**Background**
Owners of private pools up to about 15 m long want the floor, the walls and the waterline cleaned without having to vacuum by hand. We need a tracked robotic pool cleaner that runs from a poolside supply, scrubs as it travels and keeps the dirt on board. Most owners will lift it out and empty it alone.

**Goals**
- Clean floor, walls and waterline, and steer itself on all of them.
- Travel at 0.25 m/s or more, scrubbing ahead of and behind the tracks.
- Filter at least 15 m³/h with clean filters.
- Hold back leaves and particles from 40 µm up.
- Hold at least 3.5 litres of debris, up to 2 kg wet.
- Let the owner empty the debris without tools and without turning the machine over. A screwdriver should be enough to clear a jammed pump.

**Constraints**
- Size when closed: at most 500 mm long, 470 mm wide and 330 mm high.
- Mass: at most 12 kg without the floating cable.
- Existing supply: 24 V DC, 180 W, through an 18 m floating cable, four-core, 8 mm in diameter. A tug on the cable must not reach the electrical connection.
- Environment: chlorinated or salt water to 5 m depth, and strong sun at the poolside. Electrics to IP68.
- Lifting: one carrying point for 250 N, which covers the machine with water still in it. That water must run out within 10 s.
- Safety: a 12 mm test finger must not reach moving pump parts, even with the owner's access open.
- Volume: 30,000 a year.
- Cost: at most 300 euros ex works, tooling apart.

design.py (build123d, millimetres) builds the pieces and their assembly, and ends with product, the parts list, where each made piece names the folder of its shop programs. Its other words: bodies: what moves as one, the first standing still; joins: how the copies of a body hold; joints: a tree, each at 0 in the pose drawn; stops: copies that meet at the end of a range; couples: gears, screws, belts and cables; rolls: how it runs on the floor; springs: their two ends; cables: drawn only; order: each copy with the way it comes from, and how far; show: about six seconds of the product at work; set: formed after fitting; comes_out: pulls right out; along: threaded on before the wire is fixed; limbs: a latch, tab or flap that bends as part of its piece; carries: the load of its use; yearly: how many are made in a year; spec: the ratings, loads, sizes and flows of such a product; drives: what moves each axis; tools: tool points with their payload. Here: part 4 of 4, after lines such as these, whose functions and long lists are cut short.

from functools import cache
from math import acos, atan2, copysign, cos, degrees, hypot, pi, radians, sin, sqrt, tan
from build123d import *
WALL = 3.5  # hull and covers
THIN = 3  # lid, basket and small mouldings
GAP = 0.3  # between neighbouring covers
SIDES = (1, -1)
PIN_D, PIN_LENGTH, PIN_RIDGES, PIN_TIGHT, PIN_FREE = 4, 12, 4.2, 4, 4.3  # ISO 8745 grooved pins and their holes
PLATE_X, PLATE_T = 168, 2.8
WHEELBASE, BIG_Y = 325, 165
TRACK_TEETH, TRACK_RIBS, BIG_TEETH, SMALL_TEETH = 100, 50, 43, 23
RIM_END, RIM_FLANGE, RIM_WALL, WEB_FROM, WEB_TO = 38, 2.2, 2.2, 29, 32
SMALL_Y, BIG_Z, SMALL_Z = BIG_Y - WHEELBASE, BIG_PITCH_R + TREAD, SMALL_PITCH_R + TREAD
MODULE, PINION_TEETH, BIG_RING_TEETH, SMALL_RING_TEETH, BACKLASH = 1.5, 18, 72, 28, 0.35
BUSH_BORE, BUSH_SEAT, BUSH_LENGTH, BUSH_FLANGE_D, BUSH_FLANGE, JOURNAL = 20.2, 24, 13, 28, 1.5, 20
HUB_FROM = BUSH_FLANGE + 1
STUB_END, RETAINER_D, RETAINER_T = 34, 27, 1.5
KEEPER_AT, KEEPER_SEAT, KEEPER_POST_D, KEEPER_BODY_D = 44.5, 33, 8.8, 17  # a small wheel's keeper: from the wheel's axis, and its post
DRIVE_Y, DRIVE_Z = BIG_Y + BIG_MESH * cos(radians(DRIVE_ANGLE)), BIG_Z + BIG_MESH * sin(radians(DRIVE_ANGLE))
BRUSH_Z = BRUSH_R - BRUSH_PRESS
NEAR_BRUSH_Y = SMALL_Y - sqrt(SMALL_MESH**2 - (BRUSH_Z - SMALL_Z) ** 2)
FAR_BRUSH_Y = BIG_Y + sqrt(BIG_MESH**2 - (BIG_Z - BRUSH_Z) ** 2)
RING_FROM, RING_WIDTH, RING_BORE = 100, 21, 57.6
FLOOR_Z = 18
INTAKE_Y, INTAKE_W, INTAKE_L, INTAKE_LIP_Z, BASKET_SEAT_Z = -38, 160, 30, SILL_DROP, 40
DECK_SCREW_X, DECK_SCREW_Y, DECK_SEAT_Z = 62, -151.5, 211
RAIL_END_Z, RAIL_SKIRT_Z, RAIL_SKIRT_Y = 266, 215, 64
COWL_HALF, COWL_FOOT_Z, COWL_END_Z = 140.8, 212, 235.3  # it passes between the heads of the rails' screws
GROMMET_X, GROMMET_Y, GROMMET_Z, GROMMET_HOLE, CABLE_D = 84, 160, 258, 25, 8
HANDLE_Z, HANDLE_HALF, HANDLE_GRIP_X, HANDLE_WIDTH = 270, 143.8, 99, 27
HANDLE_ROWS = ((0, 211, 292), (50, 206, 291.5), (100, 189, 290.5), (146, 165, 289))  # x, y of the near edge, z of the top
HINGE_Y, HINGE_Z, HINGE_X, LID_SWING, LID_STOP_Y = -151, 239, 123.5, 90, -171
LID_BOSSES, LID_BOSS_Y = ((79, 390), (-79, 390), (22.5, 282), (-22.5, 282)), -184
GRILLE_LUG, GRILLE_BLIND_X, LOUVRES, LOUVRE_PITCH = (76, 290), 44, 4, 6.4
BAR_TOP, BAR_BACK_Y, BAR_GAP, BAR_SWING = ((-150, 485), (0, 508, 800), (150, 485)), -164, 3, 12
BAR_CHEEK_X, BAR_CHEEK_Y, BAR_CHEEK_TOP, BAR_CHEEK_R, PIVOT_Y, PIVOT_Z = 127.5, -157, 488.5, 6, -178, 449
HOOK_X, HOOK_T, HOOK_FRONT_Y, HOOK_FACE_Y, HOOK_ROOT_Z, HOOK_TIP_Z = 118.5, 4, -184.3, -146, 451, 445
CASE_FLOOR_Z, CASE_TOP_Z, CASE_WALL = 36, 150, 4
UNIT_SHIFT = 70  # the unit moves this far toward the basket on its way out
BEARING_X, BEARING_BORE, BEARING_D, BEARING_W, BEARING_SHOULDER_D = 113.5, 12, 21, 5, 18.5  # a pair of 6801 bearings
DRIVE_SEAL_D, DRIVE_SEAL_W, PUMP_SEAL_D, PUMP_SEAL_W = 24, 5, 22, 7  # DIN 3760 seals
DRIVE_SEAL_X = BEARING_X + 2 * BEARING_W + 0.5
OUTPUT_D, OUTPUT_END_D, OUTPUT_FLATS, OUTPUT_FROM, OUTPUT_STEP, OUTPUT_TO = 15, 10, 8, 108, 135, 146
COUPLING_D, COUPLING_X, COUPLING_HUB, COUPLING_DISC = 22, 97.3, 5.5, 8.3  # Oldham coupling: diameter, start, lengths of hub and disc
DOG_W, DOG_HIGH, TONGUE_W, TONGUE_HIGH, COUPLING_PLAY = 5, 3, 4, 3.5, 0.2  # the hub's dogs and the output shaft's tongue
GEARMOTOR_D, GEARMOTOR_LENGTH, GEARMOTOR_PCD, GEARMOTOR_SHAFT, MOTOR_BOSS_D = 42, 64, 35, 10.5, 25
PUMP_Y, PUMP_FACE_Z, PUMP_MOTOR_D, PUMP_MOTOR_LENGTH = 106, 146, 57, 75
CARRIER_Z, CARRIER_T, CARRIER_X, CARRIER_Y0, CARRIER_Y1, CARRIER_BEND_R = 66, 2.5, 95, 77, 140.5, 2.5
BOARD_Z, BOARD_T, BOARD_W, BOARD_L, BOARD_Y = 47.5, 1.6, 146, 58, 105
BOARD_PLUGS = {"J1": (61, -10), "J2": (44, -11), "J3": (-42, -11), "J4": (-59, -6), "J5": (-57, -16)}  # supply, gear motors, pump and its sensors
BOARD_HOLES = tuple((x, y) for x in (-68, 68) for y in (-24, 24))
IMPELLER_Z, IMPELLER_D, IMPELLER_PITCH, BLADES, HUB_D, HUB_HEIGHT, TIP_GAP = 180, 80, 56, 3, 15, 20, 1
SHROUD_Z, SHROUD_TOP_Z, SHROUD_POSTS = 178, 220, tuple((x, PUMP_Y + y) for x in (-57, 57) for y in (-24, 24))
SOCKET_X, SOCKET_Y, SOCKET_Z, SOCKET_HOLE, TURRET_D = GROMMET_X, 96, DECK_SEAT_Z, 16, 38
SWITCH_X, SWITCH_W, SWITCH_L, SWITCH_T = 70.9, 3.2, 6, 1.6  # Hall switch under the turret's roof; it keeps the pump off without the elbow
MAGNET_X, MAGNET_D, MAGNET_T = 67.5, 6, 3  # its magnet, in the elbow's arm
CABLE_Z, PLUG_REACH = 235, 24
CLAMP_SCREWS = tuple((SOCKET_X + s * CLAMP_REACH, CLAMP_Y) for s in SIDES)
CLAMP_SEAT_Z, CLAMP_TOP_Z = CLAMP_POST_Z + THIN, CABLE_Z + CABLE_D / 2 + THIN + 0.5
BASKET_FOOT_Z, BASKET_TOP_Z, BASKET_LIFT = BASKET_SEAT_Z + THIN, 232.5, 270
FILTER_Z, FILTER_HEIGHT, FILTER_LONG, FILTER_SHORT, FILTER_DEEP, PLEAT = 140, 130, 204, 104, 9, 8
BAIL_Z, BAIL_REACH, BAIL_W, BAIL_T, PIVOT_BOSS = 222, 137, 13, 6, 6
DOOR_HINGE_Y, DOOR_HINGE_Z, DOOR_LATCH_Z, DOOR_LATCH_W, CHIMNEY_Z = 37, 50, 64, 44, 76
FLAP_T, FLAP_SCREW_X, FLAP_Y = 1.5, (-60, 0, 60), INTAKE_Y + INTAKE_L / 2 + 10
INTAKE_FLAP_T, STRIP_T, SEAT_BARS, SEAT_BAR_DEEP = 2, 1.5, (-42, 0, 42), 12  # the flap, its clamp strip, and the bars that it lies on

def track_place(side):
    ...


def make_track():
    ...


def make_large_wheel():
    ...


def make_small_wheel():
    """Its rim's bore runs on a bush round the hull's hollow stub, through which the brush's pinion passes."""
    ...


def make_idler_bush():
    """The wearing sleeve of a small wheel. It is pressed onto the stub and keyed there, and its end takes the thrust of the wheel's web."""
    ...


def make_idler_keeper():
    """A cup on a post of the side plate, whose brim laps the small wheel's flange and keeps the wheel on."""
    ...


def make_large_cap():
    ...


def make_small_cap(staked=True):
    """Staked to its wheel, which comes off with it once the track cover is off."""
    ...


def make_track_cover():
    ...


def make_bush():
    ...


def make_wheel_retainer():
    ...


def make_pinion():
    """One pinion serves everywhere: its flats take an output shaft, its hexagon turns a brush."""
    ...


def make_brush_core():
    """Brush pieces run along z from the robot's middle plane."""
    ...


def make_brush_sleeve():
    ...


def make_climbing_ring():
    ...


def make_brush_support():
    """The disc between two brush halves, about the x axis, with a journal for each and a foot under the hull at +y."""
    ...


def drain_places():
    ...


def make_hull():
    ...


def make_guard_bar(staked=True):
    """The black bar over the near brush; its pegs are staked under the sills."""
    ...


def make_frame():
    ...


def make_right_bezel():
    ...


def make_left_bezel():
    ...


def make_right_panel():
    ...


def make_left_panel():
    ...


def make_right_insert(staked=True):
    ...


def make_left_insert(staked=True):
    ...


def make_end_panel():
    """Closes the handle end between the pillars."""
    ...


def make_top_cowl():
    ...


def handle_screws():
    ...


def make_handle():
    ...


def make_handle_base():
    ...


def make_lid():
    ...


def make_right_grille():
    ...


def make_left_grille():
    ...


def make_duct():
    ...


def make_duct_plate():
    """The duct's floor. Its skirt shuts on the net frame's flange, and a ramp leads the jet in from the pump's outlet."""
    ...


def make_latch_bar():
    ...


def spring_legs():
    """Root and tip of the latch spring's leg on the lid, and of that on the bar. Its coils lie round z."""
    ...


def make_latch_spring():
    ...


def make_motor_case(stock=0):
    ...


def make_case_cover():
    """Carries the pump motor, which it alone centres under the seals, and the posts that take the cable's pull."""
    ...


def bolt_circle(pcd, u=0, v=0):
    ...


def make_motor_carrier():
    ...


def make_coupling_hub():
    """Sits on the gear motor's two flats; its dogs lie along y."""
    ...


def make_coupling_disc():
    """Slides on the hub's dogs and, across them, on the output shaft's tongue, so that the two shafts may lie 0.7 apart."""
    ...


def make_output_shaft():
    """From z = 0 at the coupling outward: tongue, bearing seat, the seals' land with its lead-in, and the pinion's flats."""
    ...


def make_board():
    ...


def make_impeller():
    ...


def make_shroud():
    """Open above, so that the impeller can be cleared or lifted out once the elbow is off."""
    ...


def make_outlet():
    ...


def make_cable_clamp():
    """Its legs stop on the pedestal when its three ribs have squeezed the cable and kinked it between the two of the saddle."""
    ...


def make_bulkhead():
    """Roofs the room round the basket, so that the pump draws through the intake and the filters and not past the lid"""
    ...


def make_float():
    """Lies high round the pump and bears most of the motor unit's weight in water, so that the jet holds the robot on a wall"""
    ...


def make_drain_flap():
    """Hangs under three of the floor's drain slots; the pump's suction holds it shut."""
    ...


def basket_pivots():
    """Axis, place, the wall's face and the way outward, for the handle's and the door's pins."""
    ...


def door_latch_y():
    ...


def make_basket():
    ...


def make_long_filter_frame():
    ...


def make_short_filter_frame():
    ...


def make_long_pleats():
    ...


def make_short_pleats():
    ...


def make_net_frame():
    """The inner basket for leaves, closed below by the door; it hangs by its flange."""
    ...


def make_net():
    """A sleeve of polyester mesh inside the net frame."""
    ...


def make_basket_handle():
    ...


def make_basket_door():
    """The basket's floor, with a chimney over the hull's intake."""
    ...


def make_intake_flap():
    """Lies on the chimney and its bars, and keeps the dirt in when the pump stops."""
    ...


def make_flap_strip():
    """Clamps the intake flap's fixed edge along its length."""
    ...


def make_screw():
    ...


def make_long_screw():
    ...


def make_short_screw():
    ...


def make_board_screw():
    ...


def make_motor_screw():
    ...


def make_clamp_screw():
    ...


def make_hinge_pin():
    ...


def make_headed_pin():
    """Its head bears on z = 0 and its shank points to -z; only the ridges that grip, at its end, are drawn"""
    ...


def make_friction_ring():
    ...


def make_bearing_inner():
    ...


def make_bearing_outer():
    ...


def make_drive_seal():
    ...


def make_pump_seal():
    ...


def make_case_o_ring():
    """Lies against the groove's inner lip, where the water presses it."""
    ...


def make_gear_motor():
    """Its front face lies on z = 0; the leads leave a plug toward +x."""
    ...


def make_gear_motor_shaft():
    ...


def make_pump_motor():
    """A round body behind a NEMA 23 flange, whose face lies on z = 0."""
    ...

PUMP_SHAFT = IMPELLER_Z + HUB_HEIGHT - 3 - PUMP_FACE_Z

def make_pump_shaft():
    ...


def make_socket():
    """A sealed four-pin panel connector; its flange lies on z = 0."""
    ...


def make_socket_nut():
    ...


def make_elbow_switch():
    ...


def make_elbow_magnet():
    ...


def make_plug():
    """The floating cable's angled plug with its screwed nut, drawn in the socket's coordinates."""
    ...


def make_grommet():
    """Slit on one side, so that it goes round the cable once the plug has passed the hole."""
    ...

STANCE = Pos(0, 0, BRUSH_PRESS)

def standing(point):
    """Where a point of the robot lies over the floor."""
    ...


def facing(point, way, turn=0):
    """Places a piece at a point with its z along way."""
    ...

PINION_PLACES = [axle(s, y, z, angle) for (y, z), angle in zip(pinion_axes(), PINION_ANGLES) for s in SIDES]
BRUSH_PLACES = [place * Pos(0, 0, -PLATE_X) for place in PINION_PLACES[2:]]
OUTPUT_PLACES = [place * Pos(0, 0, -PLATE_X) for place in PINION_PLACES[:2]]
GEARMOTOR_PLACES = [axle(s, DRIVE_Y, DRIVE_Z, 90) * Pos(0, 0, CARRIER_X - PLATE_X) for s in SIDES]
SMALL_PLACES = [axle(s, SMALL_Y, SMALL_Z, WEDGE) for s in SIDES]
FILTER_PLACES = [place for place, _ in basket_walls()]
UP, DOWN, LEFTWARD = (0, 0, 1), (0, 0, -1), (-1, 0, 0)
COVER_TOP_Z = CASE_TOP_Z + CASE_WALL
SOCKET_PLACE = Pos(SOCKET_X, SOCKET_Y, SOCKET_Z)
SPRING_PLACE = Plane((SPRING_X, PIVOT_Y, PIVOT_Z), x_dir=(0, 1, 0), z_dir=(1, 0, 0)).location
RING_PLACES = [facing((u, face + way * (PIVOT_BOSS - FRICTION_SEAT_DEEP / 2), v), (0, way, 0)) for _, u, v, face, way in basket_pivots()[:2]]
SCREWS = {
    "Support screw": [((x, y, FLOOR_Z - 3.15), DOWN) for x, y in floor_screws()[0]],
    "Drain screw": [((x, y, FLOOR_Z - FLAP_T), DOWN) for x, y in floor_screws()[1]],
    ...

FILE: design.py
LONG_SCREWS = {
    "Shroud screw": [((x, y, SHROUD_Z + 3 + THIN), UP) for x, y in SHROUD_POSTS],
    "Deck screw": [((s * DECK_SCREW_X, DECK_SCREW_Y, DECK_SEAT_Z + WALL), UP) for s in SIDES],
    "Handle screw": [((x, y, RAIL_END_Z if abs(x) > HANDLE_GRIP_X else HANDLE_Z), DOWN) for x, y in handle_screws()],
    "Duct screw": [((x, LID_BOSS_Y + 2 * THIN, z), (0, 1, 0)) for x, z in LID_BOSSES],
}
SHORT_SCREWS = {"Grille screw": [((s * GRILLE_LUG[0], -186.5, GRILLE_LUG[1]), (0, 1, 0)) for s in SIDES]}
SEATS = {**SCREWS, **LONG_SCREWS, **SHORT_SCREWS, "Clamp screw": [((x, y, CLAMP_TOP_Z), UP) for x, y in CLAMP_SCREWS]}


def screws(duty, screw):
    return [STANCE * facing(*seat) * screw for seat in SEATS[duty]]


def pin_places():
    """Each pin's grooved half lies in the piece that holds it: the rim's fork, the basket's lug."""
    lid = [facing((s * (HINGE_X - PIN_LENGTH / 2), HINGE_Y, HINGE_Z), (s, 0, 0)) for s in SIDES]
    door = [facing((face + way * (PIVOT_BOSS + 0.5), u, v), (-way, 0, 0)) for _, u, v, face, way in basket_pivots()[2:]]
    return lid + door


def headed_pin_places():
    """Two go through the basket handle's legs, which their heads hold on the friction rings, into the basket; two through the latch bar's hubs into its cheeks."""
    handle = [facing((u, face + way * (PIVOT_BOSS + BAIL_T), v), (0, way, 0)) for _, u, v, face, way in basket_pivots()[:2]]
    return handle + [facing((s * HOOK_X, PIVOT_Y, PIVOT_Z), (-s, 0, 0)) for s in SIDES]


if __name__ == "__main__":
    screw, long_screw, short_screw, motor_screw, bush, pinion = make_screw(), make_long_screw(), make_short_screw(), make_motor_screw(), make_bush(), make_pinion()
    track, cover, large_wheel, small_wheel, large_cap, small_cap = make_track(), make_track_cover(), make_large_wheel(), make_small_wheel(), make_large_cap(), make_small_cap()
    core, sleeve, ring, support, retainer = make_brush_core(), make_brush_sleeve(), make_climbing_ring(), make_brush_support(), make_wheel_retainer()
    gear_motor, gear_motor_shaft, output_shaft, drive_seal, pump_seal = make_gear_motor(), make_gear_motor_shaft(), make_output_shaft(), make_drive_seal(), make_pump_seal()
    hub, disc, headed_pin, idler_bush, keeper = make_coupling_hub(), make_coupling_disc(), make_headed_pin(), make_idler_bush(), make_idler_keeper()
    inner_ring, outer_ring, board_screw, hinge_pin, drain_flap = make_bearing_inner(), make_bearing_outer(), make_board_screw(), make_hinge_pin(), make_drain_flap()

    long_frame, short_frame, long_pleats, short_pleats, friction_ring = make_long_filter_frame(), make_short_filter_frame(), make_long_pleats(), make_short_pleats(), make_friction_ring()
    assembly = Compound(children=[
        STANCE * make_hull(),  # Hull-1
        STANCE * make_guard_bar(),  # Guard bar-1
        STANCE * make_frame(),  # Rim with rails-1
        STANCE * make_right_bezel(),  # Right bezel-1
        STANCE * make_left_bezel(),  # Left bezel-1
        STANCE * make_right_panel(),  # Right side panel-1
        STANCE * make_left_panel(),  # Left side panel-1
        STANCE * make_right_insert(),  # Right flank insert-1
        STANCE * make_left_insert(),  # Left flank insert-1
        STANCE * make_end_panel(),  # End panel-1
        STANCE * make_top_cowl(),  # Top cowl-1
        STANCE * Pos(GROMMET_X, GROMMET_Y, GROMMET_Z) * make_grommet(),  # Cable grommet-1
        STANCE * make_handle(),  # Carrying handle-1
        STANCE * make_handle_base(),  # Handle base-1
        STANCE * make_lid(),  # Lid-1
        STANCE * make_duct(),  # Duct-1
        STANCE * make_duct_plate(),  # Duct plate-1
        STANCE * make_right_grille(),  # Right grille-1
        STANCE * make_left_grille(),  # Left grille-1
        STANCE * make_latch_bar(),  # Latch bar-1
        STANCE * SPRING_PLACE * make_latch_spring(),  # Latch spring-1
        *[STANCE * track_place(s) * track for s in SIDES],  # Track
        *[STANCE * track_place(s) * cover for s in SIDES],  # Track cover
        *[STANCE * track_place(s) * large_wheel for s in SIDES],  # Large wheel
        *[STANCE * track_place(s) * large_cap for s in SIDES],  # Large hub cap
        *[STANCE * track_place(s) * Pos(0, 0, STUB_END) * retainer for s in SIDES],  # Wheel retainer
        *[STANCE * place * small_wheel for place in SMALL_PLACES],  # Small wheel
        *[STANCE * place * small_cap for place in SMALL_PLACES],  # Small hub cap
        *[STANCE * place * idler_bush for place in SMALL_PLACES],  # Idler bush
        *[STANCE * place * Pos(KEEPER_AT, 0) * keeper for place in SMALL_PLACES],  # Idler keeper
        *[STANCE * place * pinion for place in PINION_PLACES],  # Pinion
        *[STANCE * place * Pos(0, 0, BUSH_LENGTH) * bush for place in PINION_PLACES],  # Bush
        *[STANCE * track_place(s) * end * bush for s in SIDES for end in (Pos(0, 0, WEB_TO), Pos(0, 0, HUB_FROM) * Rot(180, 0, 0))],  # Bush
        *[STANCE * place * core for place in BRUSH_PLACES],  # Brush core
        *[STANCE * place * sleeve for place in BRUSH_PLACES],  # Brush sleeve
        *[STANCE * place * Pos(0, 0, RING_FROM) * ring for place in BRUSH_PLACES],  # Climbing ring
        *[STANCE * Pos(0, y, BRUSH_Z) * Rot(0, 0, turn) * support for y, turn in ((NEAR_BRUSH_Y, 0), (FAR_BRUSH_Y, 180))],  # Brush support
        *[STANCE * Pos(0, 0, FLOOR_Z - FLAP_T) * place * drain_flap for place in drain_places()],  # Drain flap
        STANCE * make_motor_case(),  # Motor case-1
        STANCE * make_case_cover(),  # Case cover-1
        STANCE * make_case_o_ring(),  # Case O-ring-1
        STANCE * make_motor_carrier(),  # Motor carrier-1
        STANCE * Pos(0, BOARD_Y, BOARD_Z) * make_board(),  # Control board-1
        *[STANCE * Pos(x, BOARD_Y + y, BOARD_Z + BOARD_T) * board_screw for x, y in BOARD_HOLES],  # Board screw
        *[STANCE * place * gear_motor for place in GEARMOTOR_PLACES],  # Gear motor
        *[STANCE * place * Pos(0, 0, CARRIER_X) * gear_motor_shaft for place in OUTPUT_PLACES],  # Gear motor shaft
        *[STANCE * place * Pos(0, 0, OUTPUT_FROM) * output_shaft for place in OUTPUT_PLACES],  # Output shaft
        *[STANCE * place * Pos(0, 0, COUPLING_X) * hub for place in OUTPUT_PLACES],  # Coupling hub
        *[STANCE * place * Pos(0, 0, COUPLING_X + COUPLING_HUB + COUPLING_PLAY) * disc for place in OUTPUT_PLACES],  # Coupling disc
        *[STANCE * place * Pos(0, 0, BEARING_X + k * BEARING_W) * inner_ring for k in range(2) for place in OUTPUT_PLACES],  # Bearing inner ring
        *[STANCE * place * Pos(0, 0, BEARING_X + k * BEARING_W) * outer_ring for k in range(2) for place in OUTPUT_PLACES],  # Bearing outer ring
        *[STANCE * place * Pos(0, 0, DRIVE_SEAL_X + k * DRIVE_SEAL_W) * drive_seal for k in range(2) for place in OUTPUT_PLACES],  # Drive seal
        *[STANCE * place * Pos(u, v, CARRIER_T) * motor_screw for place in GEARMOTOR_PLACES for u, v in bolt_circle(GEARMOTOR_PCD)],  # Motor screw
        STANCE * Pos(0, PUMP_Y, PUMP_FACE_Z) * make_pump_motor(),  # Pump motor-1
        STANCE * Pos(0, PUMP_Y, PUMP_FACE_Z) * make_pump_shaft(),  # Pump motor shaft-1
        *[STANCE * Pos(0, PUMP_Y, COVER_TOP_Z + k * PUMP_SEAL_W) * pump_seal for k in range(2)],  # Pump seal
        STANCE * Pos(0, PUMP_Y, IMPELLER_Z) * make_impeller(),  # Impeller-1
        STANCE * Pos(0, PUMP_Y, IMPELLER_Z + HUB_HEIGHT) * motor_screw,  # Impeller screw-1
        STANCE * make_shroud(),  # Shroud-1
        STANCE * make_bulkhead(),  # Bulkhead-1
        STANCE * make_outlet(),  # Outlet elbow-1
        STANCE * Pos(MAGNET_X, SOCKET_Y, DECK_SEAT_Z + GAP) * make_elbow_magnet(),  # Elbow magnet-1
        STANCE * Pos(SWITCH_X, SOCKET_Y, SOCKET_Z - CASE_WALL) * make_elbow_switch(),  # Elbow switch-1
        STANCE * SOCKET_PLACE * make_socket(),  # Socket-1
        STANCE * SOCKET_PLACE * Pos(0, 0, -CASE_WALL - 4) * make_socket_nut(),  # Socket nut-1
        STANCE * SOCKET_PLACE * make_plug(),  # Cable plug-1
        STANCE * make_cable_clamp(),  # Cable clamp-1
        STANCE * make_float(),  # Float-1
        STANCE * make_basket(),  # Basket-1
        STANCE * make_basket_door(),  # Basket door-1
        STANCE * make_basket_handle(),  # Basket handle-1
        STANCE * Pos(0, FLAP_Y, CHIMNEY_Z) * make_intake_flap(),  # Intake flap-1
        STANCE * Pos(0, FLAP_Y, CHIMNEY_Z + INTAKE_FLAP_T) * make_flap_strip(),  # Flap strip-1
        STANCE * make_net_frame(),  # Net frame-1
        STANCE * make_net(),  # Net-1
        *[STANCE * place * long_frame for place in FILTER_PLACES[:2]],  # Long filter frame
        *[STANCE * place * long_pleats for place in FILTER_PLACES[:2]],  # Long pleats
        *[STANCE * place * short_frame for place in FILTER_PLACES[2:]],  # Short filter frame
        *[STANCE * place * short_pleats for place in FILTER_PLACES[2:]],  # Short pleats
        *[STANCE * place * hinge_pin for place in pin_places()],  # Hinge pin
        *[STANCE * place * headed_pin for place in headed_pin_places()],  # Headed pin
        *[STANCE * place * friction_ring for place in RING_PLACES],  # Friction ring
        *screws("Support screw", screw),  # Support screw
        *screws("Drain screw", screw),  # Drain screw
        *screws("Case screw", screw),  # Case screw
        *screws("Carrier screw", screw),  # Carrier screw
        *screws("Shroud screw", long_screw),  # Shroud screw
        *screws("Outlet screw", screw),  # Outlet screw
        *screws("Pump screw", screw),  # Pump screw
        *screws("Clamp screw", make_clamp_screw()),  # Clamp screw
        *screws("Unit screw", screw),  # Unit screw
        *screws("Wheel screw", screw),  # Wheel screw
        *screws("Keeper screw", screw),  # Keeper screw
        *screws("Bezel screw", screw),  # Bezel screw
        *screws("Pillar screw", screw),  # Pillar screw
        *screws("Panel screw", screw),  # Panel screw
        *screws("End screw", screw),  # End screw
        *screws("Deck screw", long_screw),  # Deck screw
        *screws("Cowl screw", screw),  # Cowl screw
        *screws("Tail screw", screw),  # Tail screw
        *screws("Handle screw", long_screw),  # Handle screw
        *screws("Duct screw", long_screw),  # Duct screw
        *screws("Flap screw", screw),  # Flap screw
        *screws("Grille screw", short_screw),  # Grille screw
    ])


# ---------------------------------------------------------------- product

SLATE, BLUE, SMOKE, BLACK, WHITE = "#6d8791 plastic", "#0f72d8 plastic", "#454448 plastic", "black plastic", "#e6e6e2 plastic"
MADE = {
    "Hull": ("hull", "PC", SMOKE),
    "Guard bar": ("guard_bar", "ABS", BLACK),
    "Rim with rails": ("frame", "ASA", SLATE),
    "Right bezel": ("right_bezel", "ASA", "#8b9ea5 plastic"),
    "Left bezel": ("left_bezel", "ASA", "#8b9ea5 plastic"),
    "Right side panel": ("right_panel", "ASA", BLUE),
    "Left side panel": ("left_panel", "ASA", BLUE),
    "Right flank insert": ("right_insert", "ASA", SMOKE),
    "Left flank insert": ("left_insert", "ASA", SMOKE),
    "End panel": ("end_panel", "ASA", BLUE),
    "Top cowl": ("top_cowl", "ASA", BLUE),
    "Carrying handle": ("handle", "ASA", BLUE),
    "Handle base": ("handle_base", "ASA", BLUE),
    "Lid": ("lid", "PC", "#a9a8b8 clear"),
    "Duct": ("duct", "PC", "clear"),
    "Duct plate": ("duct_plate", "PC", "clear"),
    "Right grille": ("right_grille", "ASA", SMOKE),
    "Left grille": ("left_grille", "ASA", SMOKE),
    "Latch bar": ("latch_bar", "ASA", "#525254 plastic"),
    "Latch spring": ("latch_spring", "stainless steel 316", "stainless steel"),
    "Track": ("track", "TPE", "#9b9e9f rubber"),
    "Track cover": ("track_cover", "ASA", SLATE),
    "Large wheel": ("large_wheel", "PBT-GF30", SMOKE),
    "Small wheel": ("small_wheel", "PBT-GF30", SMOKE),
    "Large hub cap": ("large_cap", "ASA", SLATE),
    "Small hub cap": ("small_cap", "ASA", SLATE),
    "Wheel retainer": ("wheel_retainer", "stainless steel 316", "stainless steel"),
    "Pinion": ("pinion", "acetal (POM)", WHITE),
    "Bush": ("bush", "HDPE", WHITE),
    "Idler bush": ("idler_bush", "HDPE", WHITE),
    "Idler keeper": ("idler_keeper", "acetal (POM)", WHITE),
    "Brush core": ("brush_core", "PP", "#d5d6d0 plastic"),
    "Brush sleeve": ("brush_sleeve", "rubber EPDM", "#9b9e9f rubber"),
    "Climbing ring": ("climbing_ring", "foam", "#efece6 foam"),
    "Brush support": ("brush_support", "acetal (POM)", "#b9bcba plastic"),
    "Drain flap": ("drain_flap", "rubber EPDM", "black rubber"),
    "Motor case": ("motor_case", "PBT-GF30", BLACK),
    "Case cover": ("case_cover", "PBT-GF30", BLACK),
    "Motor carrier": ("motor_carrier", "galvanised steel DX51D", "zinc steel"),
    "Control board": ("board", "FR4", "green"),
    "Output shaft": ("output_shaft", "stainless steel 316", "stainless steel"),
    "Coupling hub": ("coupling_hub", "zinc", "zinc"),
    "Coupling disc": ("coupling_disc", "acetal (POM)", WHITE),
    "Cable clamp": ("cable_clamp", "PBT-GF30", BLACK),
    "Impeller": ("impeller", "PBT-GF30", BLACK),
    "Shroud": ("shroud", "PBT-GF30", BLACK),
    "Bulkhead": ("bulkhead", "PP", BLACK),
    "Outlet elbow": ("outlet", "PP", BLACK),
    "Float": ("float", "foam", "#efece6 foam"),
    "Basket": ("basket", "PP", BLACK),
    "Basket door": ("basket_door", "PP", WHITE),
    "Basket handle": ("basket_handle", "PP", WHITE),
    "Intake flap": ("intake_flap", "rubber EPDM", "black rubber"),
    "Flap strip": ("flap_strip", "stainless steel 316", "stainless steel"),
    "Net frame": ("net_frame", "PP", BLACK),
    "Long filter frame": ("long_filter_frame", "PP", SMOKE),
    "Short filter frame": ("short_filter_frame", "PP", SMOKE),
}
STAKED = {"Guard bar-1": "Hull-1", "Right flank insert-1": "Right side panel-1", "Left flank insert-1": "Left side panel-1", "Small hub cap-1": "Small wheel-1", "Small hub cap-2": "Small wheel-2"}
STAINLESS = {"finish": "stainless steel", "material": "stainless steel 316"}
GEAR_MOTOR = "brushless planetary gear motor 42 mm, 24 V, 20 W, 27:1, 200 rpm, 0.9 N m, 1.3 A, Hall sensors"
PUMP_MOTOR = "brushless motor 57 mm, NEMA 23 flange, 24 V, 80 W, 2800 rpm, 0.27 N m, 4 A, two ball bearings, Hall sensors"
CONNECTOR = "DC power connector M16, 4 pins, IP68, 24 V, 10 A"


def tapped(points, start, end):
    return [{"male": False, "d": 4, "pitch": 0.7, "from": [x, y, start], "to": [x, y, end]} for x, y in points]


BOUGHT = {
    **{duty: {"bought": "TAPPING 3.5x13", **STAINLESS} for duty in SCREWS},
    **{duty: {"bought": "TAPPING 3.5x16", **STAINLESS} for duty in LONG_SCREWS},
    **{duty: {"bought": "TAPPING 3.5x9.5", **STAINLESS} for duty in SHORT_SCREWS},
    "Clamp screw": {"bought": "TAPPING 3.5x25", **STAINLESS},
    "Board screw": {"bought": "TAPPING 2.9x9.5", **STAINLESS},
    # The M4 screws are bought with a locking patch on their threads, which their names leave out
    "Motor screw": {"bought": "ISO7045 M4x8", **STAINLESS},
    "Impeller screw": {"bought": "ISO7045 M4x8", **STAINLESS},
    "Hinge pin": {"bought": "grooved pin 4 x 12, half-length taper grooves, A4, ISO 8745", **STAINLESS, "grams": 1.2},
    "Headed pin": {"bought": "grooved pin with round head 4 x 16, A4, ISO 8746", **STAINLESS, "grams": 2},
    "Friction ring": {"bought": "ORING 4x2", "material": "rubber EPDM", "finish": "black rubber"},
    "Bearing inner ring": {"bought": "BEARING 6801"},
    "Bearing outer ring": {"bought": "BEARING 6801"},
    "Drive seal": {"bought": "rotary shaft seal 15 x 24 x 5, type A, FKM", "material": "rubber FKM", "finish": "black rubber", "grams": 3},
    "Pump seal": {"bought": "rotary shaft seal 8 x 22 x 7, type A, FKM", "material": "rubber FKM", "finish": "black rubber", "grams": 5},
    "Case O-ring": {"bought": "O-ring 188 x 3.5, EPDM", "material": "rubber EPDM", "finish": "black rubber", "grams": 7},
    "Cable grommet": {"bought": "split rubber grommet for a 25 mm hole, 8 mm cable, 3 mm panel", "material": "rubber EPDM", "finish": "black rubber", "grams": 6},
    "Gear motor": {"bought": GEAR_MOTOR, "material": "steel", "finish": "steel", "grams": 480, "threads": tapped(bolt_circle(GEARMOTOR_PCD), 0, -8)},
    "Gear motor shaft": {"bought": GEAR_MOTOR, "material": "steel C45", "finish": "steel", "grams": 9},
    "Pump motor": {"bought": PUMP_MOTOR, "material": "steel", "finish": "black paint", "grams": 950},
    "Pump motor shaft": {"bought": PUMP_MOTOR, **STAINLESS, "grams": 24, "threads": tapped([(0, 0)], PUMP_SHAFT, PUMP_SHAFT - 8)},
    "Socket": {"bought": f"{CONNECTOR}, panel socket with seal", "material": "PA6", "finish": BLACK, "grams": 12,
               "threads": [{"male": True, "d": 16, "pitch": 1, "from": [0, 0, 0], "to": [0, 0, -10]}, {"male": True, "d": 16, "pitch": 1, "from": [0, 0, 3], "to": [0, 0, 13]}]},
    "Socket nut": {"bought": "panel nut M16 x 1", "material": "brass", "finish": "nickel", "grams": 4, "threads": [{"male": False, "d": 16, "pitch": 1, "from": [0, 0, 0], "to": [0, 0, 4]}]},
    "Cable plug": {"bought": f"{CONNECTOR}, angled cable plug with nut", "material": "PA6", "finish": BLACK, "grams": 18, "threads": [{"male": False, "d": 16, "pitch": 1, "from": [0, 0, 4], "to": [0, 0, 13]}]},
    "Elbow magnet": {"bought": "neodymium magnet 5 x 2, plastic-coated to 6 x 3", "material": "PA6", "finish": BLACK, "grams": 0.4},
    "Elbow switch": {"bought": "omnipolar Hall switch on a board of 3.2 x 6, 5 V, closes by 6 mT, opens by 1 mT", "material": "FR4", "finish": "green", "grams": 0.1},
    "Net": {"bought": "polyester mesh sleeve, 1 mm openings", "material": "fabric", "finish": "#8a8c8e fabric", "grams": 15},
    "Long pleats": {"bought": "pleated polyester filter medium, 30 micron, 200 x 125", "material": "fabric", "finish": "white fabric", "grams": 16},
    "Short pleats": {"bought": "pleated polyester filter medium, 30 micron, 100 x 125", "material": "fabric", "finish": "white fabric", "grams": 8},
}


def copies(name, *numbers):
    return [f"{name}-{k}" for k in numbers]


def all_of(duty):
    return copies(duty, *range(1, len(SEATS[duty]) + 1))


def put(names, way=UP, travel=40):
    return {"put": [names] if isinstance(names, str) else names, "from": list(way), "travel": travel}


def drive_in(duty):
    """Steps that drive a duty's screws, those of one direction together."""
    seats = SEATS[duty]
    return [put([name for name, seat in zip(all_of(duty), seats) if seat[1] == way], way, 16) for way in dict.fromkeys(way for _, way in seats)]


def each_side(name, first=1, travel=40):
    """Steps that push a right and a left copy on from outside."""
    return [put(f"{name}-{first + k}", (s, 0, 0), travel) for k, s in enumerate(SIDES)]


def group(name, *steps):
    return {"group": name, "steps": list(steps)}


def hinge(name, at, axis=(1, 0, 0), on="chassis", **more):
    return {"name": name, "type": "hinge", "on": on, "moves": name, "at": standing(at), "axis": list(axis), **more}


def plug_top(plug, higher=0):
    """Where a lead enters its plug on the board."""
    x, y = BOARD_PLUGS[plug]
    return [x, BOARD_Y + y, BOARD_Z + BOARD_T + 7 + higher]


def lead(*points):
    """A lead's way inside the chassis, through points and their headings."""
    return [["chassis", standing(at), list(way)] for at, way in points]


def rounded(way):
    return [round(v, 4) for v in way]


HANDS = ((1, "right", 1), (2, "left", -1))
BRUSHES = ((1, "right near brush", 1), (2, "left near brush", -1), (3, "right far brush", 1), (4, "left far brush", -1))
FILTERS = [(f"{size} filter frame-{k}", f"{size} pleats-{k}") for size in ("Long", "Short") for k in (1, 2)]
DRIVE_RATIO = BIG_RING_TEETH / PINION_TEETH
LATCH_BEND = 5.5
SPRING_TIPS = [[round(v, 2) for v in (STANCE * SPRING_PLACE * Pos(tip)).position] for _, tip in spring_legs()]

BODIES = {
    "chassis": ["Hull-1"],
    **{f"{hand} large wheel": [f"Large wheel-{k}", f"Large hub cap-{k}", *copies("Bush", 5 + 2 * k, 6 + 2 * k)] for k, hand, _ in HANDS},
    **{f"{hand} small wheel": [f"Small wheel-{k}", f"Small hub cap-{k}"] for k, hand, _ in HANDS},
    **{f"{hand} drive pinion": [*(f"{name}-{k}" for name in ("Pinion", "Output shaft", "Coupling disc", "Coupling hub", "Gear motor shaft")), *copies("Bearing inner ring", k, k + 2)] for k, hand, _ in HANDS},
    **{name: [f"Brush core-{k}", f"Brush sleeve-{k}", f"Climbing ring-{k}", f"Pinion-{k + 2}"] for k, name, _ in BRUSHES},
    "impeller": ["Impeller-1", "Impeller screw-1", "Pump motor shaft-1"],
    "lid": ["Lid-1", "Duct-1", "Duct plate-1", "Right grille-1", "Left grille-1", "Latch spring-1", *all_of("Duct screw"), *all_of("Grille screw")],
    "latch bar": ["Latch bar-1", *copies("Headed pin", 3, 4)],
    "basket": ["Basket-1", "Net frame-1", "Net-1", *sum(FILTERS, ()), *copies("Hinge pin", 3, 4), *copies("Headed pin", 1, 2), *copies("Friction ring", 1, 2)],
    "basket handle": ["Basket handle-1"],
    "basket door": ["Basket door-1", "Intake flap-1", "Flap strip-1", *all_of("Flap screw")],
}


def output_set(k, hand, s):
    """An output shaft goes in with its two bearings on it, tongue first."""
    bearings = [put([f"Bearing inner ring-{n}", f"Bearing outer ring-{n}"], (-s, 0, 0), 20) for n in (k + 2, k)]
    return [group(f"{hand} output", {"put": [f"Output shaft-{k}"]}, *bearings), put(f"@{hand} output", (s, 0, 0), 30)]


MOTOR_UNIT = group(
    "motor unit",
    {"put": ["Motor case-1"]},
    put("Control board-1", UP, 120), put(copies("Board screw", 1, 2, 3, 4), UP, 120),
    group(
        "motors",
        {"put": ["Motor carrier-1"]},
        *[{"put": [f"Gear motor-{k}", f"Gear motor shaft-{k}"], "path": [[-s * 14, 0, 0], [0, 0, 60]]} for k, _, s in HANDS],
        put(copies("Motor screw", 1, 2, 3, 4), (1, 0, 0), 12), put(copies("Motor screw", 5, 6, 7, 8), (-1, 0, 0), 12),
        *each_side("Coupling hub", 1, 12), *each_side("Coupling disc", 1, 6),
    ),
    put("@motors", UP, 100), *drive_in("Carrier screw"),
    *[step for hand in HANDS for step in output_set(*hand)],
    *each_side("Drive seal", 1, 25), *each_side("Drive seal", 3, 25),  # over the shaft's lead-in, back first
    put("Case O-ring-1", UP, 10),
    group(
        "cover",
        {"put": ["Case cover-1"]},
        put("Socket-1", UP, 25), put("Socket nut-1", DOWN, 70), put("Elbow switch-1", DOWN, 70),
        put(["Pump motor-1", "Pump motor shaft-1"], DOWN, 60), *drive_in("Pump screw"), put("Pump seal-1", UP, 50), put("Pump seal-2", UP, 50),
    ),
    put("@cover", UP, 90), *drive_in("Case screw"),  # its three leads are plugged in first, while it lies beside the case
)


def brush_pair(end, first):
    halves = [(group(f"brush {k}", {"put": [f"Brush core-{k}"]}, put(f"Brush sleeve-{k}", (s, 0, 0), 170), put(f"Climbing ring-{k}", (s, 0, 0), 70)), put(f"@brush {k}", (s, 0, 0), 15)) for k, _, s in BRUSHES[first - 1:first + 1]]
    return [group(f"{end} brushes", {"put": [f"Brush support-{(first + 1) // 2}"]}, *sum(halves, ())), put(f"@{end} brushes", DOWN, 100)]


ORDER = [
    {"put": ["Hull-1"]},
    *each_side("Bush", 1, 16), *each_side("Bush", 3, 16), *each_side("Bush", 5, 16), *each_side("Idler bush", 1, 30),
    {"put": ["Guard bar-1"], "path": [[0, 0, 7], [0, -60, 0]]},
    put(copies("Drain flap", 1, 2, 3, 4), DOWN, 20), *drive_in("Drain screw"),
    *brush_pair("near", 1), *brush_pair("far", 3), *drive_in("Support screw"),
    put("End panel-1", (0, 1, 0)), *drive_in("End screw"),
    *[step for _, hand, s in HANDS for step in (group(f"{hand} flank", {"put": [f"{hand.title()} side panel-1"]}, put(f"{hand.title()} flank insert-1", (s, 0, 0), 10)), put(f"@{hand} flank", (s, 0, 0), 60))],
    *drive_in("Panel screw"),
    put("Right bezel-1", (1, 0, 0)), put("Left bezel-1", (-1, 0, 0)), *drive_in("Pillar screw"),
    MOTOR_UNIT, {"put": ["@motor unit"], "path": [[0, 0, 80], [0, -UNIT_SHIFT, 0], [0, 0, 200]]}, *drive_in("Unit screw"),
    put("Float-1", UP, 150), put("Shroud-1", UP, 60),
    {"put": ["Bulkhead-1"], "path": [[0, 0, 22], [0, -95, 0], [0, 0, 100]]}, *drive_in("Shroud screw"),
    group("top", {"put": ["Rim with rails-1"]}, put("Handle base-1"), put("Carrying handle-1"), *drive_in("Handle screw")),
    put("@top", UP, 110), *drive_in("Deck screw"), *drive_in("Bezel screw"),
    # What an owner services goes in last: three screws free the cowl, two more the elbow or the cable.
    put("Impeller-1", UP, 130), put("Impeller screw-1", UP, 12),     group("elbow", {"put": ["Outlet elbow-1"]}, put("Elbow magnet-1", DOWN, 10)), put("@elbow", UP, 90), *drive_in("Outlet screw"),
    put("Cable plug-1"), put("Cable clamp-1"), *drive_in("Clamp screw"),
    {"put": ["Top cowl-1"], "turn": {"at": standing((0, 208, COWL_END_Z)), "axis": list(LEFTWARD), "angle": 20}, "path": [[0, -70, 49], [0, 0, 80]]}, *drive_in("Cowl screw"), *drive_in("Tail screw"), put("Cable grommet-1", UP, 10),
    *each_side("Pinion", 1, 70), *each_side("Pinion", 3, 70), *each_side("Pinion", 5, 70),
    *[step for k, hand, s in HANDS for step in (group(f"{hand} idler", {"put": [f"Small wheel-{k}"]}, put(f"Small hub cap-{k}", (s, 0, 0), 15)), put(f"@{hand} idler", (s, 0, 0)))],
    *[step for k, hand, s in HANDS for step in (group(f"{hand} wheel", {"put": [f"Large wheel-{k}"]}, put(f"Bush-{5 + 2 * k}", (s, 0, 0), 16), put(f"Bush-{6 + 2 * k}", (-s, 0, 0), 16)), put(f"@{hand} wheel", (s, 0, 0)))],
    *each_side("Wheel retainer", 1, 10), *drive_in("Wheel screw"), *each_side("Idler keeper", 1, 12), *drive_in("Keeper screw"),
    *[{"put": [f"Track-{k}"], "in_place": "wound"} for k, _, _ in HANDS],  # each track is a closed ring that is stretched over its wheels
    *each_side("Large hub cap", 1, 22), *each_side("Track cover", 1, 55),
    group(
        "lid",
        {"put": ["Lid-1"]},
        put(["Right grille-1", "Left grille-1"], (0, 1, 0), 50), *drive_in("Grille screw"),
        put("Duct-1", (0, 1, 0)), put("Duct plate-1", (0, 1, 0)), *drive_in("Duct screw"),
        put("Latch spring-1", (1, 0, 0), 20), put("Latch bar-1", UP, 45), *[{"put": [f"Headed pin-{k + 2}"], "path": [[-s * 18, 0, 0], [0, 50, 0]]} for k, _, s in HANDS],
    ),
    put("@lid", UP, 80), *each_side("Hinge pin", 1, 14),
    group(
        "basket",
        {"put": ["Basket-1"]},
        *[step for (frame, medium), inward in zip(FILTERS, (-Plane(place).z_dir for place in FILTER_PLACES))
          for step in (group(frame, {"put": [frame]}, put(medium, rounded(inward), 12)), {"put": [f"@{frame}"], "path": [rounded(inward * 6), [0, 0, 200]]})],
        group("net", {"put": ["Net frame-1"]}, put("Net-1", UP, 190)), put("@net", UP, 200),
        put("Friction ring-1", (0, -1, 0), 6), put("Friction ring-2", (0, 1, 0), 6), put("Basket handle-1", UP, 30), put("Headed pin-1", (0, -1, 0), 18), put("Headed pin-2", (0, 1, 0), 18),
        group("door", {"put": ["Basket door-1"]}, put("Intake flap-1", UP, 10), put("Flap strip-1", UP, 10), *drive_in("Flap screw")),
        put("@door", DOWN, 45), put("Hinge pin-3", (-1, 0, 0), 14), put("Hinge pin-4", (1, 0, 0), 14),
    ),
    put("@basket", UP, BASKET_LIFT),
]

product = {
    "name": "Tracked robotic pool cleaner",
    "yearly": 30000,
    "pieces": {**{name: {"folder": folder, "material": material, "finish": finish, **({"set": True} if f"{name}-1" in STAKED else {})} for name, (folder, material, finish) in MADE.items()}, **BOUGHT},
    "bodies": BODIES,
    "joins": [
        ["Cable grommet-1", "Top cowl-1", "snap"],
        *[[piece, base, "stake"] for piece, base in STAKED.items()],
        # Each bush's flange is trapped by a pinion, a shoulder or a retainer; its light press only keeps it in during assembly.
        *[[name, "Hull-1", "press"] for name in (*copies("Bush", *range(1, 7)), *copies("Idler bush", 1, 2))],
        *[[f"Bush-{k}", f"Large wheel-{(k - 5) // 2}", "press"] for k in range(7, 11)],
        *[[f"Large hub cap-{k}", f"Large wheel-{k}", "snap"] for k in (1, 2)],
        *[[f"Track cover-{k}", "Hull-1", "snap"] for k in (1, 2)],
        # Sleeves, rings and the float are soft and are stretched on by hand
        *[[f"Brush sleeve-{k}", f"{other}-{k}", "press"] for other in ("Brush core", "Climbing ring") for k in range(1, 5)],
        ["Float-1", "Case cover-1", "press"],
        *[[name, "Motor case-1", "press"] for name in (*copies("Bearing outer ring", 1, 2, 3, 4), *copies("Drive seal", 1, 2, 3, 4))],
        *[[f"Bearing inner ring-{k + pair}", f"Output shaft-{k}", "press"] for k in (1, 2) for pair in (0, 2)],
        *[[f"Pump seal-{k}", "Case cover-1", "press"] for k in (1, 2)],
        ["Elbow switch-1", "Case cover-1", "press"],
        ["Elbow magnet-1", "Outlet elbow-1", "press"],
        *[[f"Hinge pin-{first + k}", holder, "press"] for first, holder in ((1, "Rim with rails-1"), (3, "Basket-1")) for k in range(2)],
        *[[f"Headed pin-{first + k}", holder, "press"] for first, holder in ((1, "Basket-1"), (3, "Latch bar-1")) for k in range(2)],
        *[[frame, "Basket-1", "snap"] for frame, _ in FILTERS],
        # The polyester doesn't melt: a hot tool drives the frame's polypropylene into its weave
        *[[medium, frame, "weld"] for frame, medium in FILTERS],
        ["Net-1", "Net frame-1", "weld"],
        ["Net frame-1", "Basket-1", "rests"],
    ],
    "joints": [
        *[hinge(f"{hand} large wheel", (s * (PLATE_X + BUSH_LENGTH), BIG_Y, BIG_Z)) for _, hand, s in HANDS],
        *[hinge(f"{hand} small wheel", (s * (PLATE_X + BUSH_LENGTH / 2), SMALL_Y, SMALL_Z)) for _, hand, s in HANDS],
        *[hinge(f"{hand} drive pinion", (s * BEARING_X, DRIVE_Y, DRIVE_Z)) for _, hand, s in HANDS],
        *[hinge(name, (s * PLATE_X, NEAR_BRUSH_Y if k < 3 else FAR_BRUSH_Y, BRUSH_Z)) for k, name, s in BRUSHES],
        hinge("impeller", (0, PUMP_Y, PUMP_FACE_Z), UP),
        hinge("lid", (0, HINGE_Y, HINGE_Z), (-1, 0, 0), range=[0, LID_SWING], after={"basket handle": 90, "latch bar": BAR_SWING}),
        hinge("latch bar", (0, PIVOT_Y, PIVOT_Z), on="lid", range=[0, BAR_SWING]),
        {"name": "basket", "type": "slide", "on": "chassis", "moves": "basket", "at": standing((0, INTAKE_Y, BASKET_SEAT_Z)), "axis": list(UP), "range": [0, BASKET_LIFT], "comes_out": True},
        hinge("basket handle", (0, INTAKE_Y, BAIL_Z), (0, 1, 0), on="basket", range=[-90, 90], holds_by=["Friction ring-1", "Basket handle-1"]),
        hinge("basket door", (0, DOOR_HINGE_Y, DOOR_HINGE_Z), on="basket", range=[0, 90], after={"basket": BASKET_LIFT, "door latch": LATCH_BEND}, holds_by=["Basket door-1", "Basket-1"]),
    ],
    "limbs": [
        {"name": "door latch", "of": "Basket door-1", "box": [[-DOOR_LATCH_W / 2 - 1, door_latch_y() - 4, BASKET_FOOT_Z + 0.5], [DOOR_LATCH_W / 2 + 1, door_latch_y() - 1, DOOR_LATCH_Z + 7]], "at": [0, door_latch_y() - 2.2, BASKET_FOOT_Z + 0.5], "axis": [1, 0, 0], "range": [0, LATCH_BEND]},
    ],
    "springs": [{"copy": "Latch spring-1", "from": ["lid", SPRING_TIPS[0]], "to": ["latch bar", SPRING_TIPS[1]]}],
    "stops": [
        *[{"joint": "latch bar", "at": at, "between": ["Latch bar-1", "Lid-1"]} for at in (0, BAR_SWING)],
        {"joint": "lid", "at": 0, "between": ["Lid-1", "Rim with rails-1"]},
        {"joint": "basket", "at": 0, "between": ["Basket-1", "Hull-1"]},
        {"joint": "lid", "at": LID_SWING, "between": ["Duct plate-1", "Net frame-1"]},
    ],
    "couples": [
        *[{"follows": f"{hand} drive pinion", "drive": f"{hand} large wheel", "ratio": DRIVE_RATIO, "between": [f"Pinion-{k}", f"Large wheel-{k}"]} for k, hand, _ in HANDS],
        *[{"follows": f"{hand} far brush", "drive": f"{hand} large wheel", "ratio": DRIVE_RATIO, "between": [f"Pinion-{k + 4}", f"Large wheel-{k}"]} for k, hand, _ in HANDS],
        *[{"follows": f"{hand} small wheel", "drive": f"{hand} large wheel", "between": [f"Small wheel-{k}", f"Large wheel-{k}"], "belt": f"Track-{k}", "ratio": BIG_TEETH / SMALL_TEETH} for k, hand, _ in HANDS],
        *[{"follows": f"{hand} near brush", "drive": f"{hand} small wheel", "ratio": SMALL_RING_TEETH / PINION_TEETH, "between": [f"Pinion-{k + 2}", f"Small wheel-{k}"]} for k, hand, _ in HANDS],
    ],
    "drives": [
        *[{"joint": f"{hand} large wheel", "by": [f"Gear motor-{k}", f"Gear motor shaft-{k}"], "rated": 3.2, "peak": 6, "speed": 300} for k, hand, _ in HANDS],
        {"joint": "impeller", "by": ["Pump motor-1", "Pump motor shaft-1"], "rated": 0.27, "peak": 0.33, "speed": 16800},
    ],
    "tools": [{"on": "Basket-1", "at": standing((0, INTAKE_Y, FILTER_Z)), "payload_kg": 2}],
    # The wheels roll inside the tracks, and only the tracks and brushes touch the floor; each side has its own drive
    "rolls": {"along": [0, 1, 0], "wheels": [[f"{hand} large wheel", f"Large wheel-{k}"] for k, hand, _ in HANDS], "driven_by": "right large wheel"},
    # Rails: 24 V, 7.5 A from the poolside supply, which is left out and whose button stops the robot, through the floating cable,
    # plug and socket to J1 and a fuse; 5 V, 0.5 A from the step-down converter U2 for processor, data pair and Hall sensors; 3.3 V, 10 mA from U3 for the gyroscope U4.
    # Pump motor, 4 A: the three-phase bridge Q1 to Q9; phases on J4, Hall sensors on J5. The elbow's switch enables this bridge; its wires run along with the supply lead to J1.
    # Left and right gear motor, 1.3 A and 2.5 A at the limit: the bridges Q10 to Q18 and Q19 to Q27; one lead each to J3 and J2, with phases and Hall sensors.
    # Each bridge has a shunt that the processor U1 reads. There are no brakes.
    "cables": [
        # The floating cable runs on for 18 m beyond the grommet
        {"d": CABLE_D, "finish": "blue rubber", "through": lead(*(([SOCKET_X, y, CABLE_Z], (0, 1, 0)) for y in (SOCKET_Y + PLUG_REACH, GROMMET_Y - 3 * CABLE_D)), ([GROMMET_X, GROMMET_Y, GROMMET_Z + 3], UP))},
        # The three leads from the cover have a loop that lets it lie beside the open case.
        {"d": 5, "finish": "red plastic", "through": lead(([SOCKET_X, SOCKET_Y, SOCKET_Z - 17], DOWN), ([SOCKET_X, SOCKET_Y, CASE_TOP_Z], DOWN), ([90, 83, 100], DOWN), ([74, 82, 84], LEFTWARD), ([58, 81, 100], UP), ([58, 80, 120], UP),
                                                         ([42, 80, 136], LEFTWARD), ([26, 80, 120], DOWN), (plug_top("J1", 8), DOWN), (plug_top("J1"), DOWN))},
        *[{"d": 4, "finish": "black plastic", "through": lead(([s * 40, DRIVE_Y, DRIVE_Z + 25], UP), ([s * 42, 114, 133], (0, -1, 0)), (plug_top(plug, 60), DOWN), (plug_top(plug), DOWN))} for s, plug in zip(SIDES, ("J2", "J3"))],
        *[{"d": d, "finish": "black plastic", "through": lead(([-30.5, 94.9, z], (-0.94, -0.34, 0)), ([-50, y, 100], DOWN), ([-69, y, 82], LEFTWARD), ([-88, y, 100], UP), ([-88, y + 4, 121], UP),
                                                             ([-73, y + 8, 136], (1, 0, 0)), (plug_top(plug, 64), DOWN), (plug_top(plug), DOWN))} for plug, d, y, z in (("J4", 4, 84, 117.5), ("J5", 3, 78, 122.5))],
    ],
    "order": ORDER,
    "show": [
        {"move": {"basket handle": 90}, "seconds": 0.8},
        {"move": {"lid": LID_SWING, "latch bar": BAR_SWING}, "seconds": 1.2},
        {"move": {"latch bar": 0}, "seconds": 0.3},
        {"move": {"right large wheel": -300, "left large wheel": -300, "impeller": 3600}, "seconds": 2.5, "steady": True},
        {"move": {"right large wheel": 0, "left large wheel": 0, "impeller": 7200}, "seconds": 2.5, "steady": True},
    ],
    # Wet debris lies on the basket's door.
    "carries": [{"on": ["Basket door-1"], "newtons": 20}],
    # The handle lifts the robot with the 14 litres that are in it until the drains have emptied it.
    # IP68 is the motor unit's and its plug's; the rest runs flooded
    "spec": {"grams": 10700, "volts": 24, "watts": 180, "ip": 68, "loads": [{"on": "Carrying handle-1", "newtons": 250, "way": list(UP), "at": standing((0, HANDLE_ROWS[0][1] + HANDLE_WIDTH / 2, HANDLE_Z + THIN))}]},
}
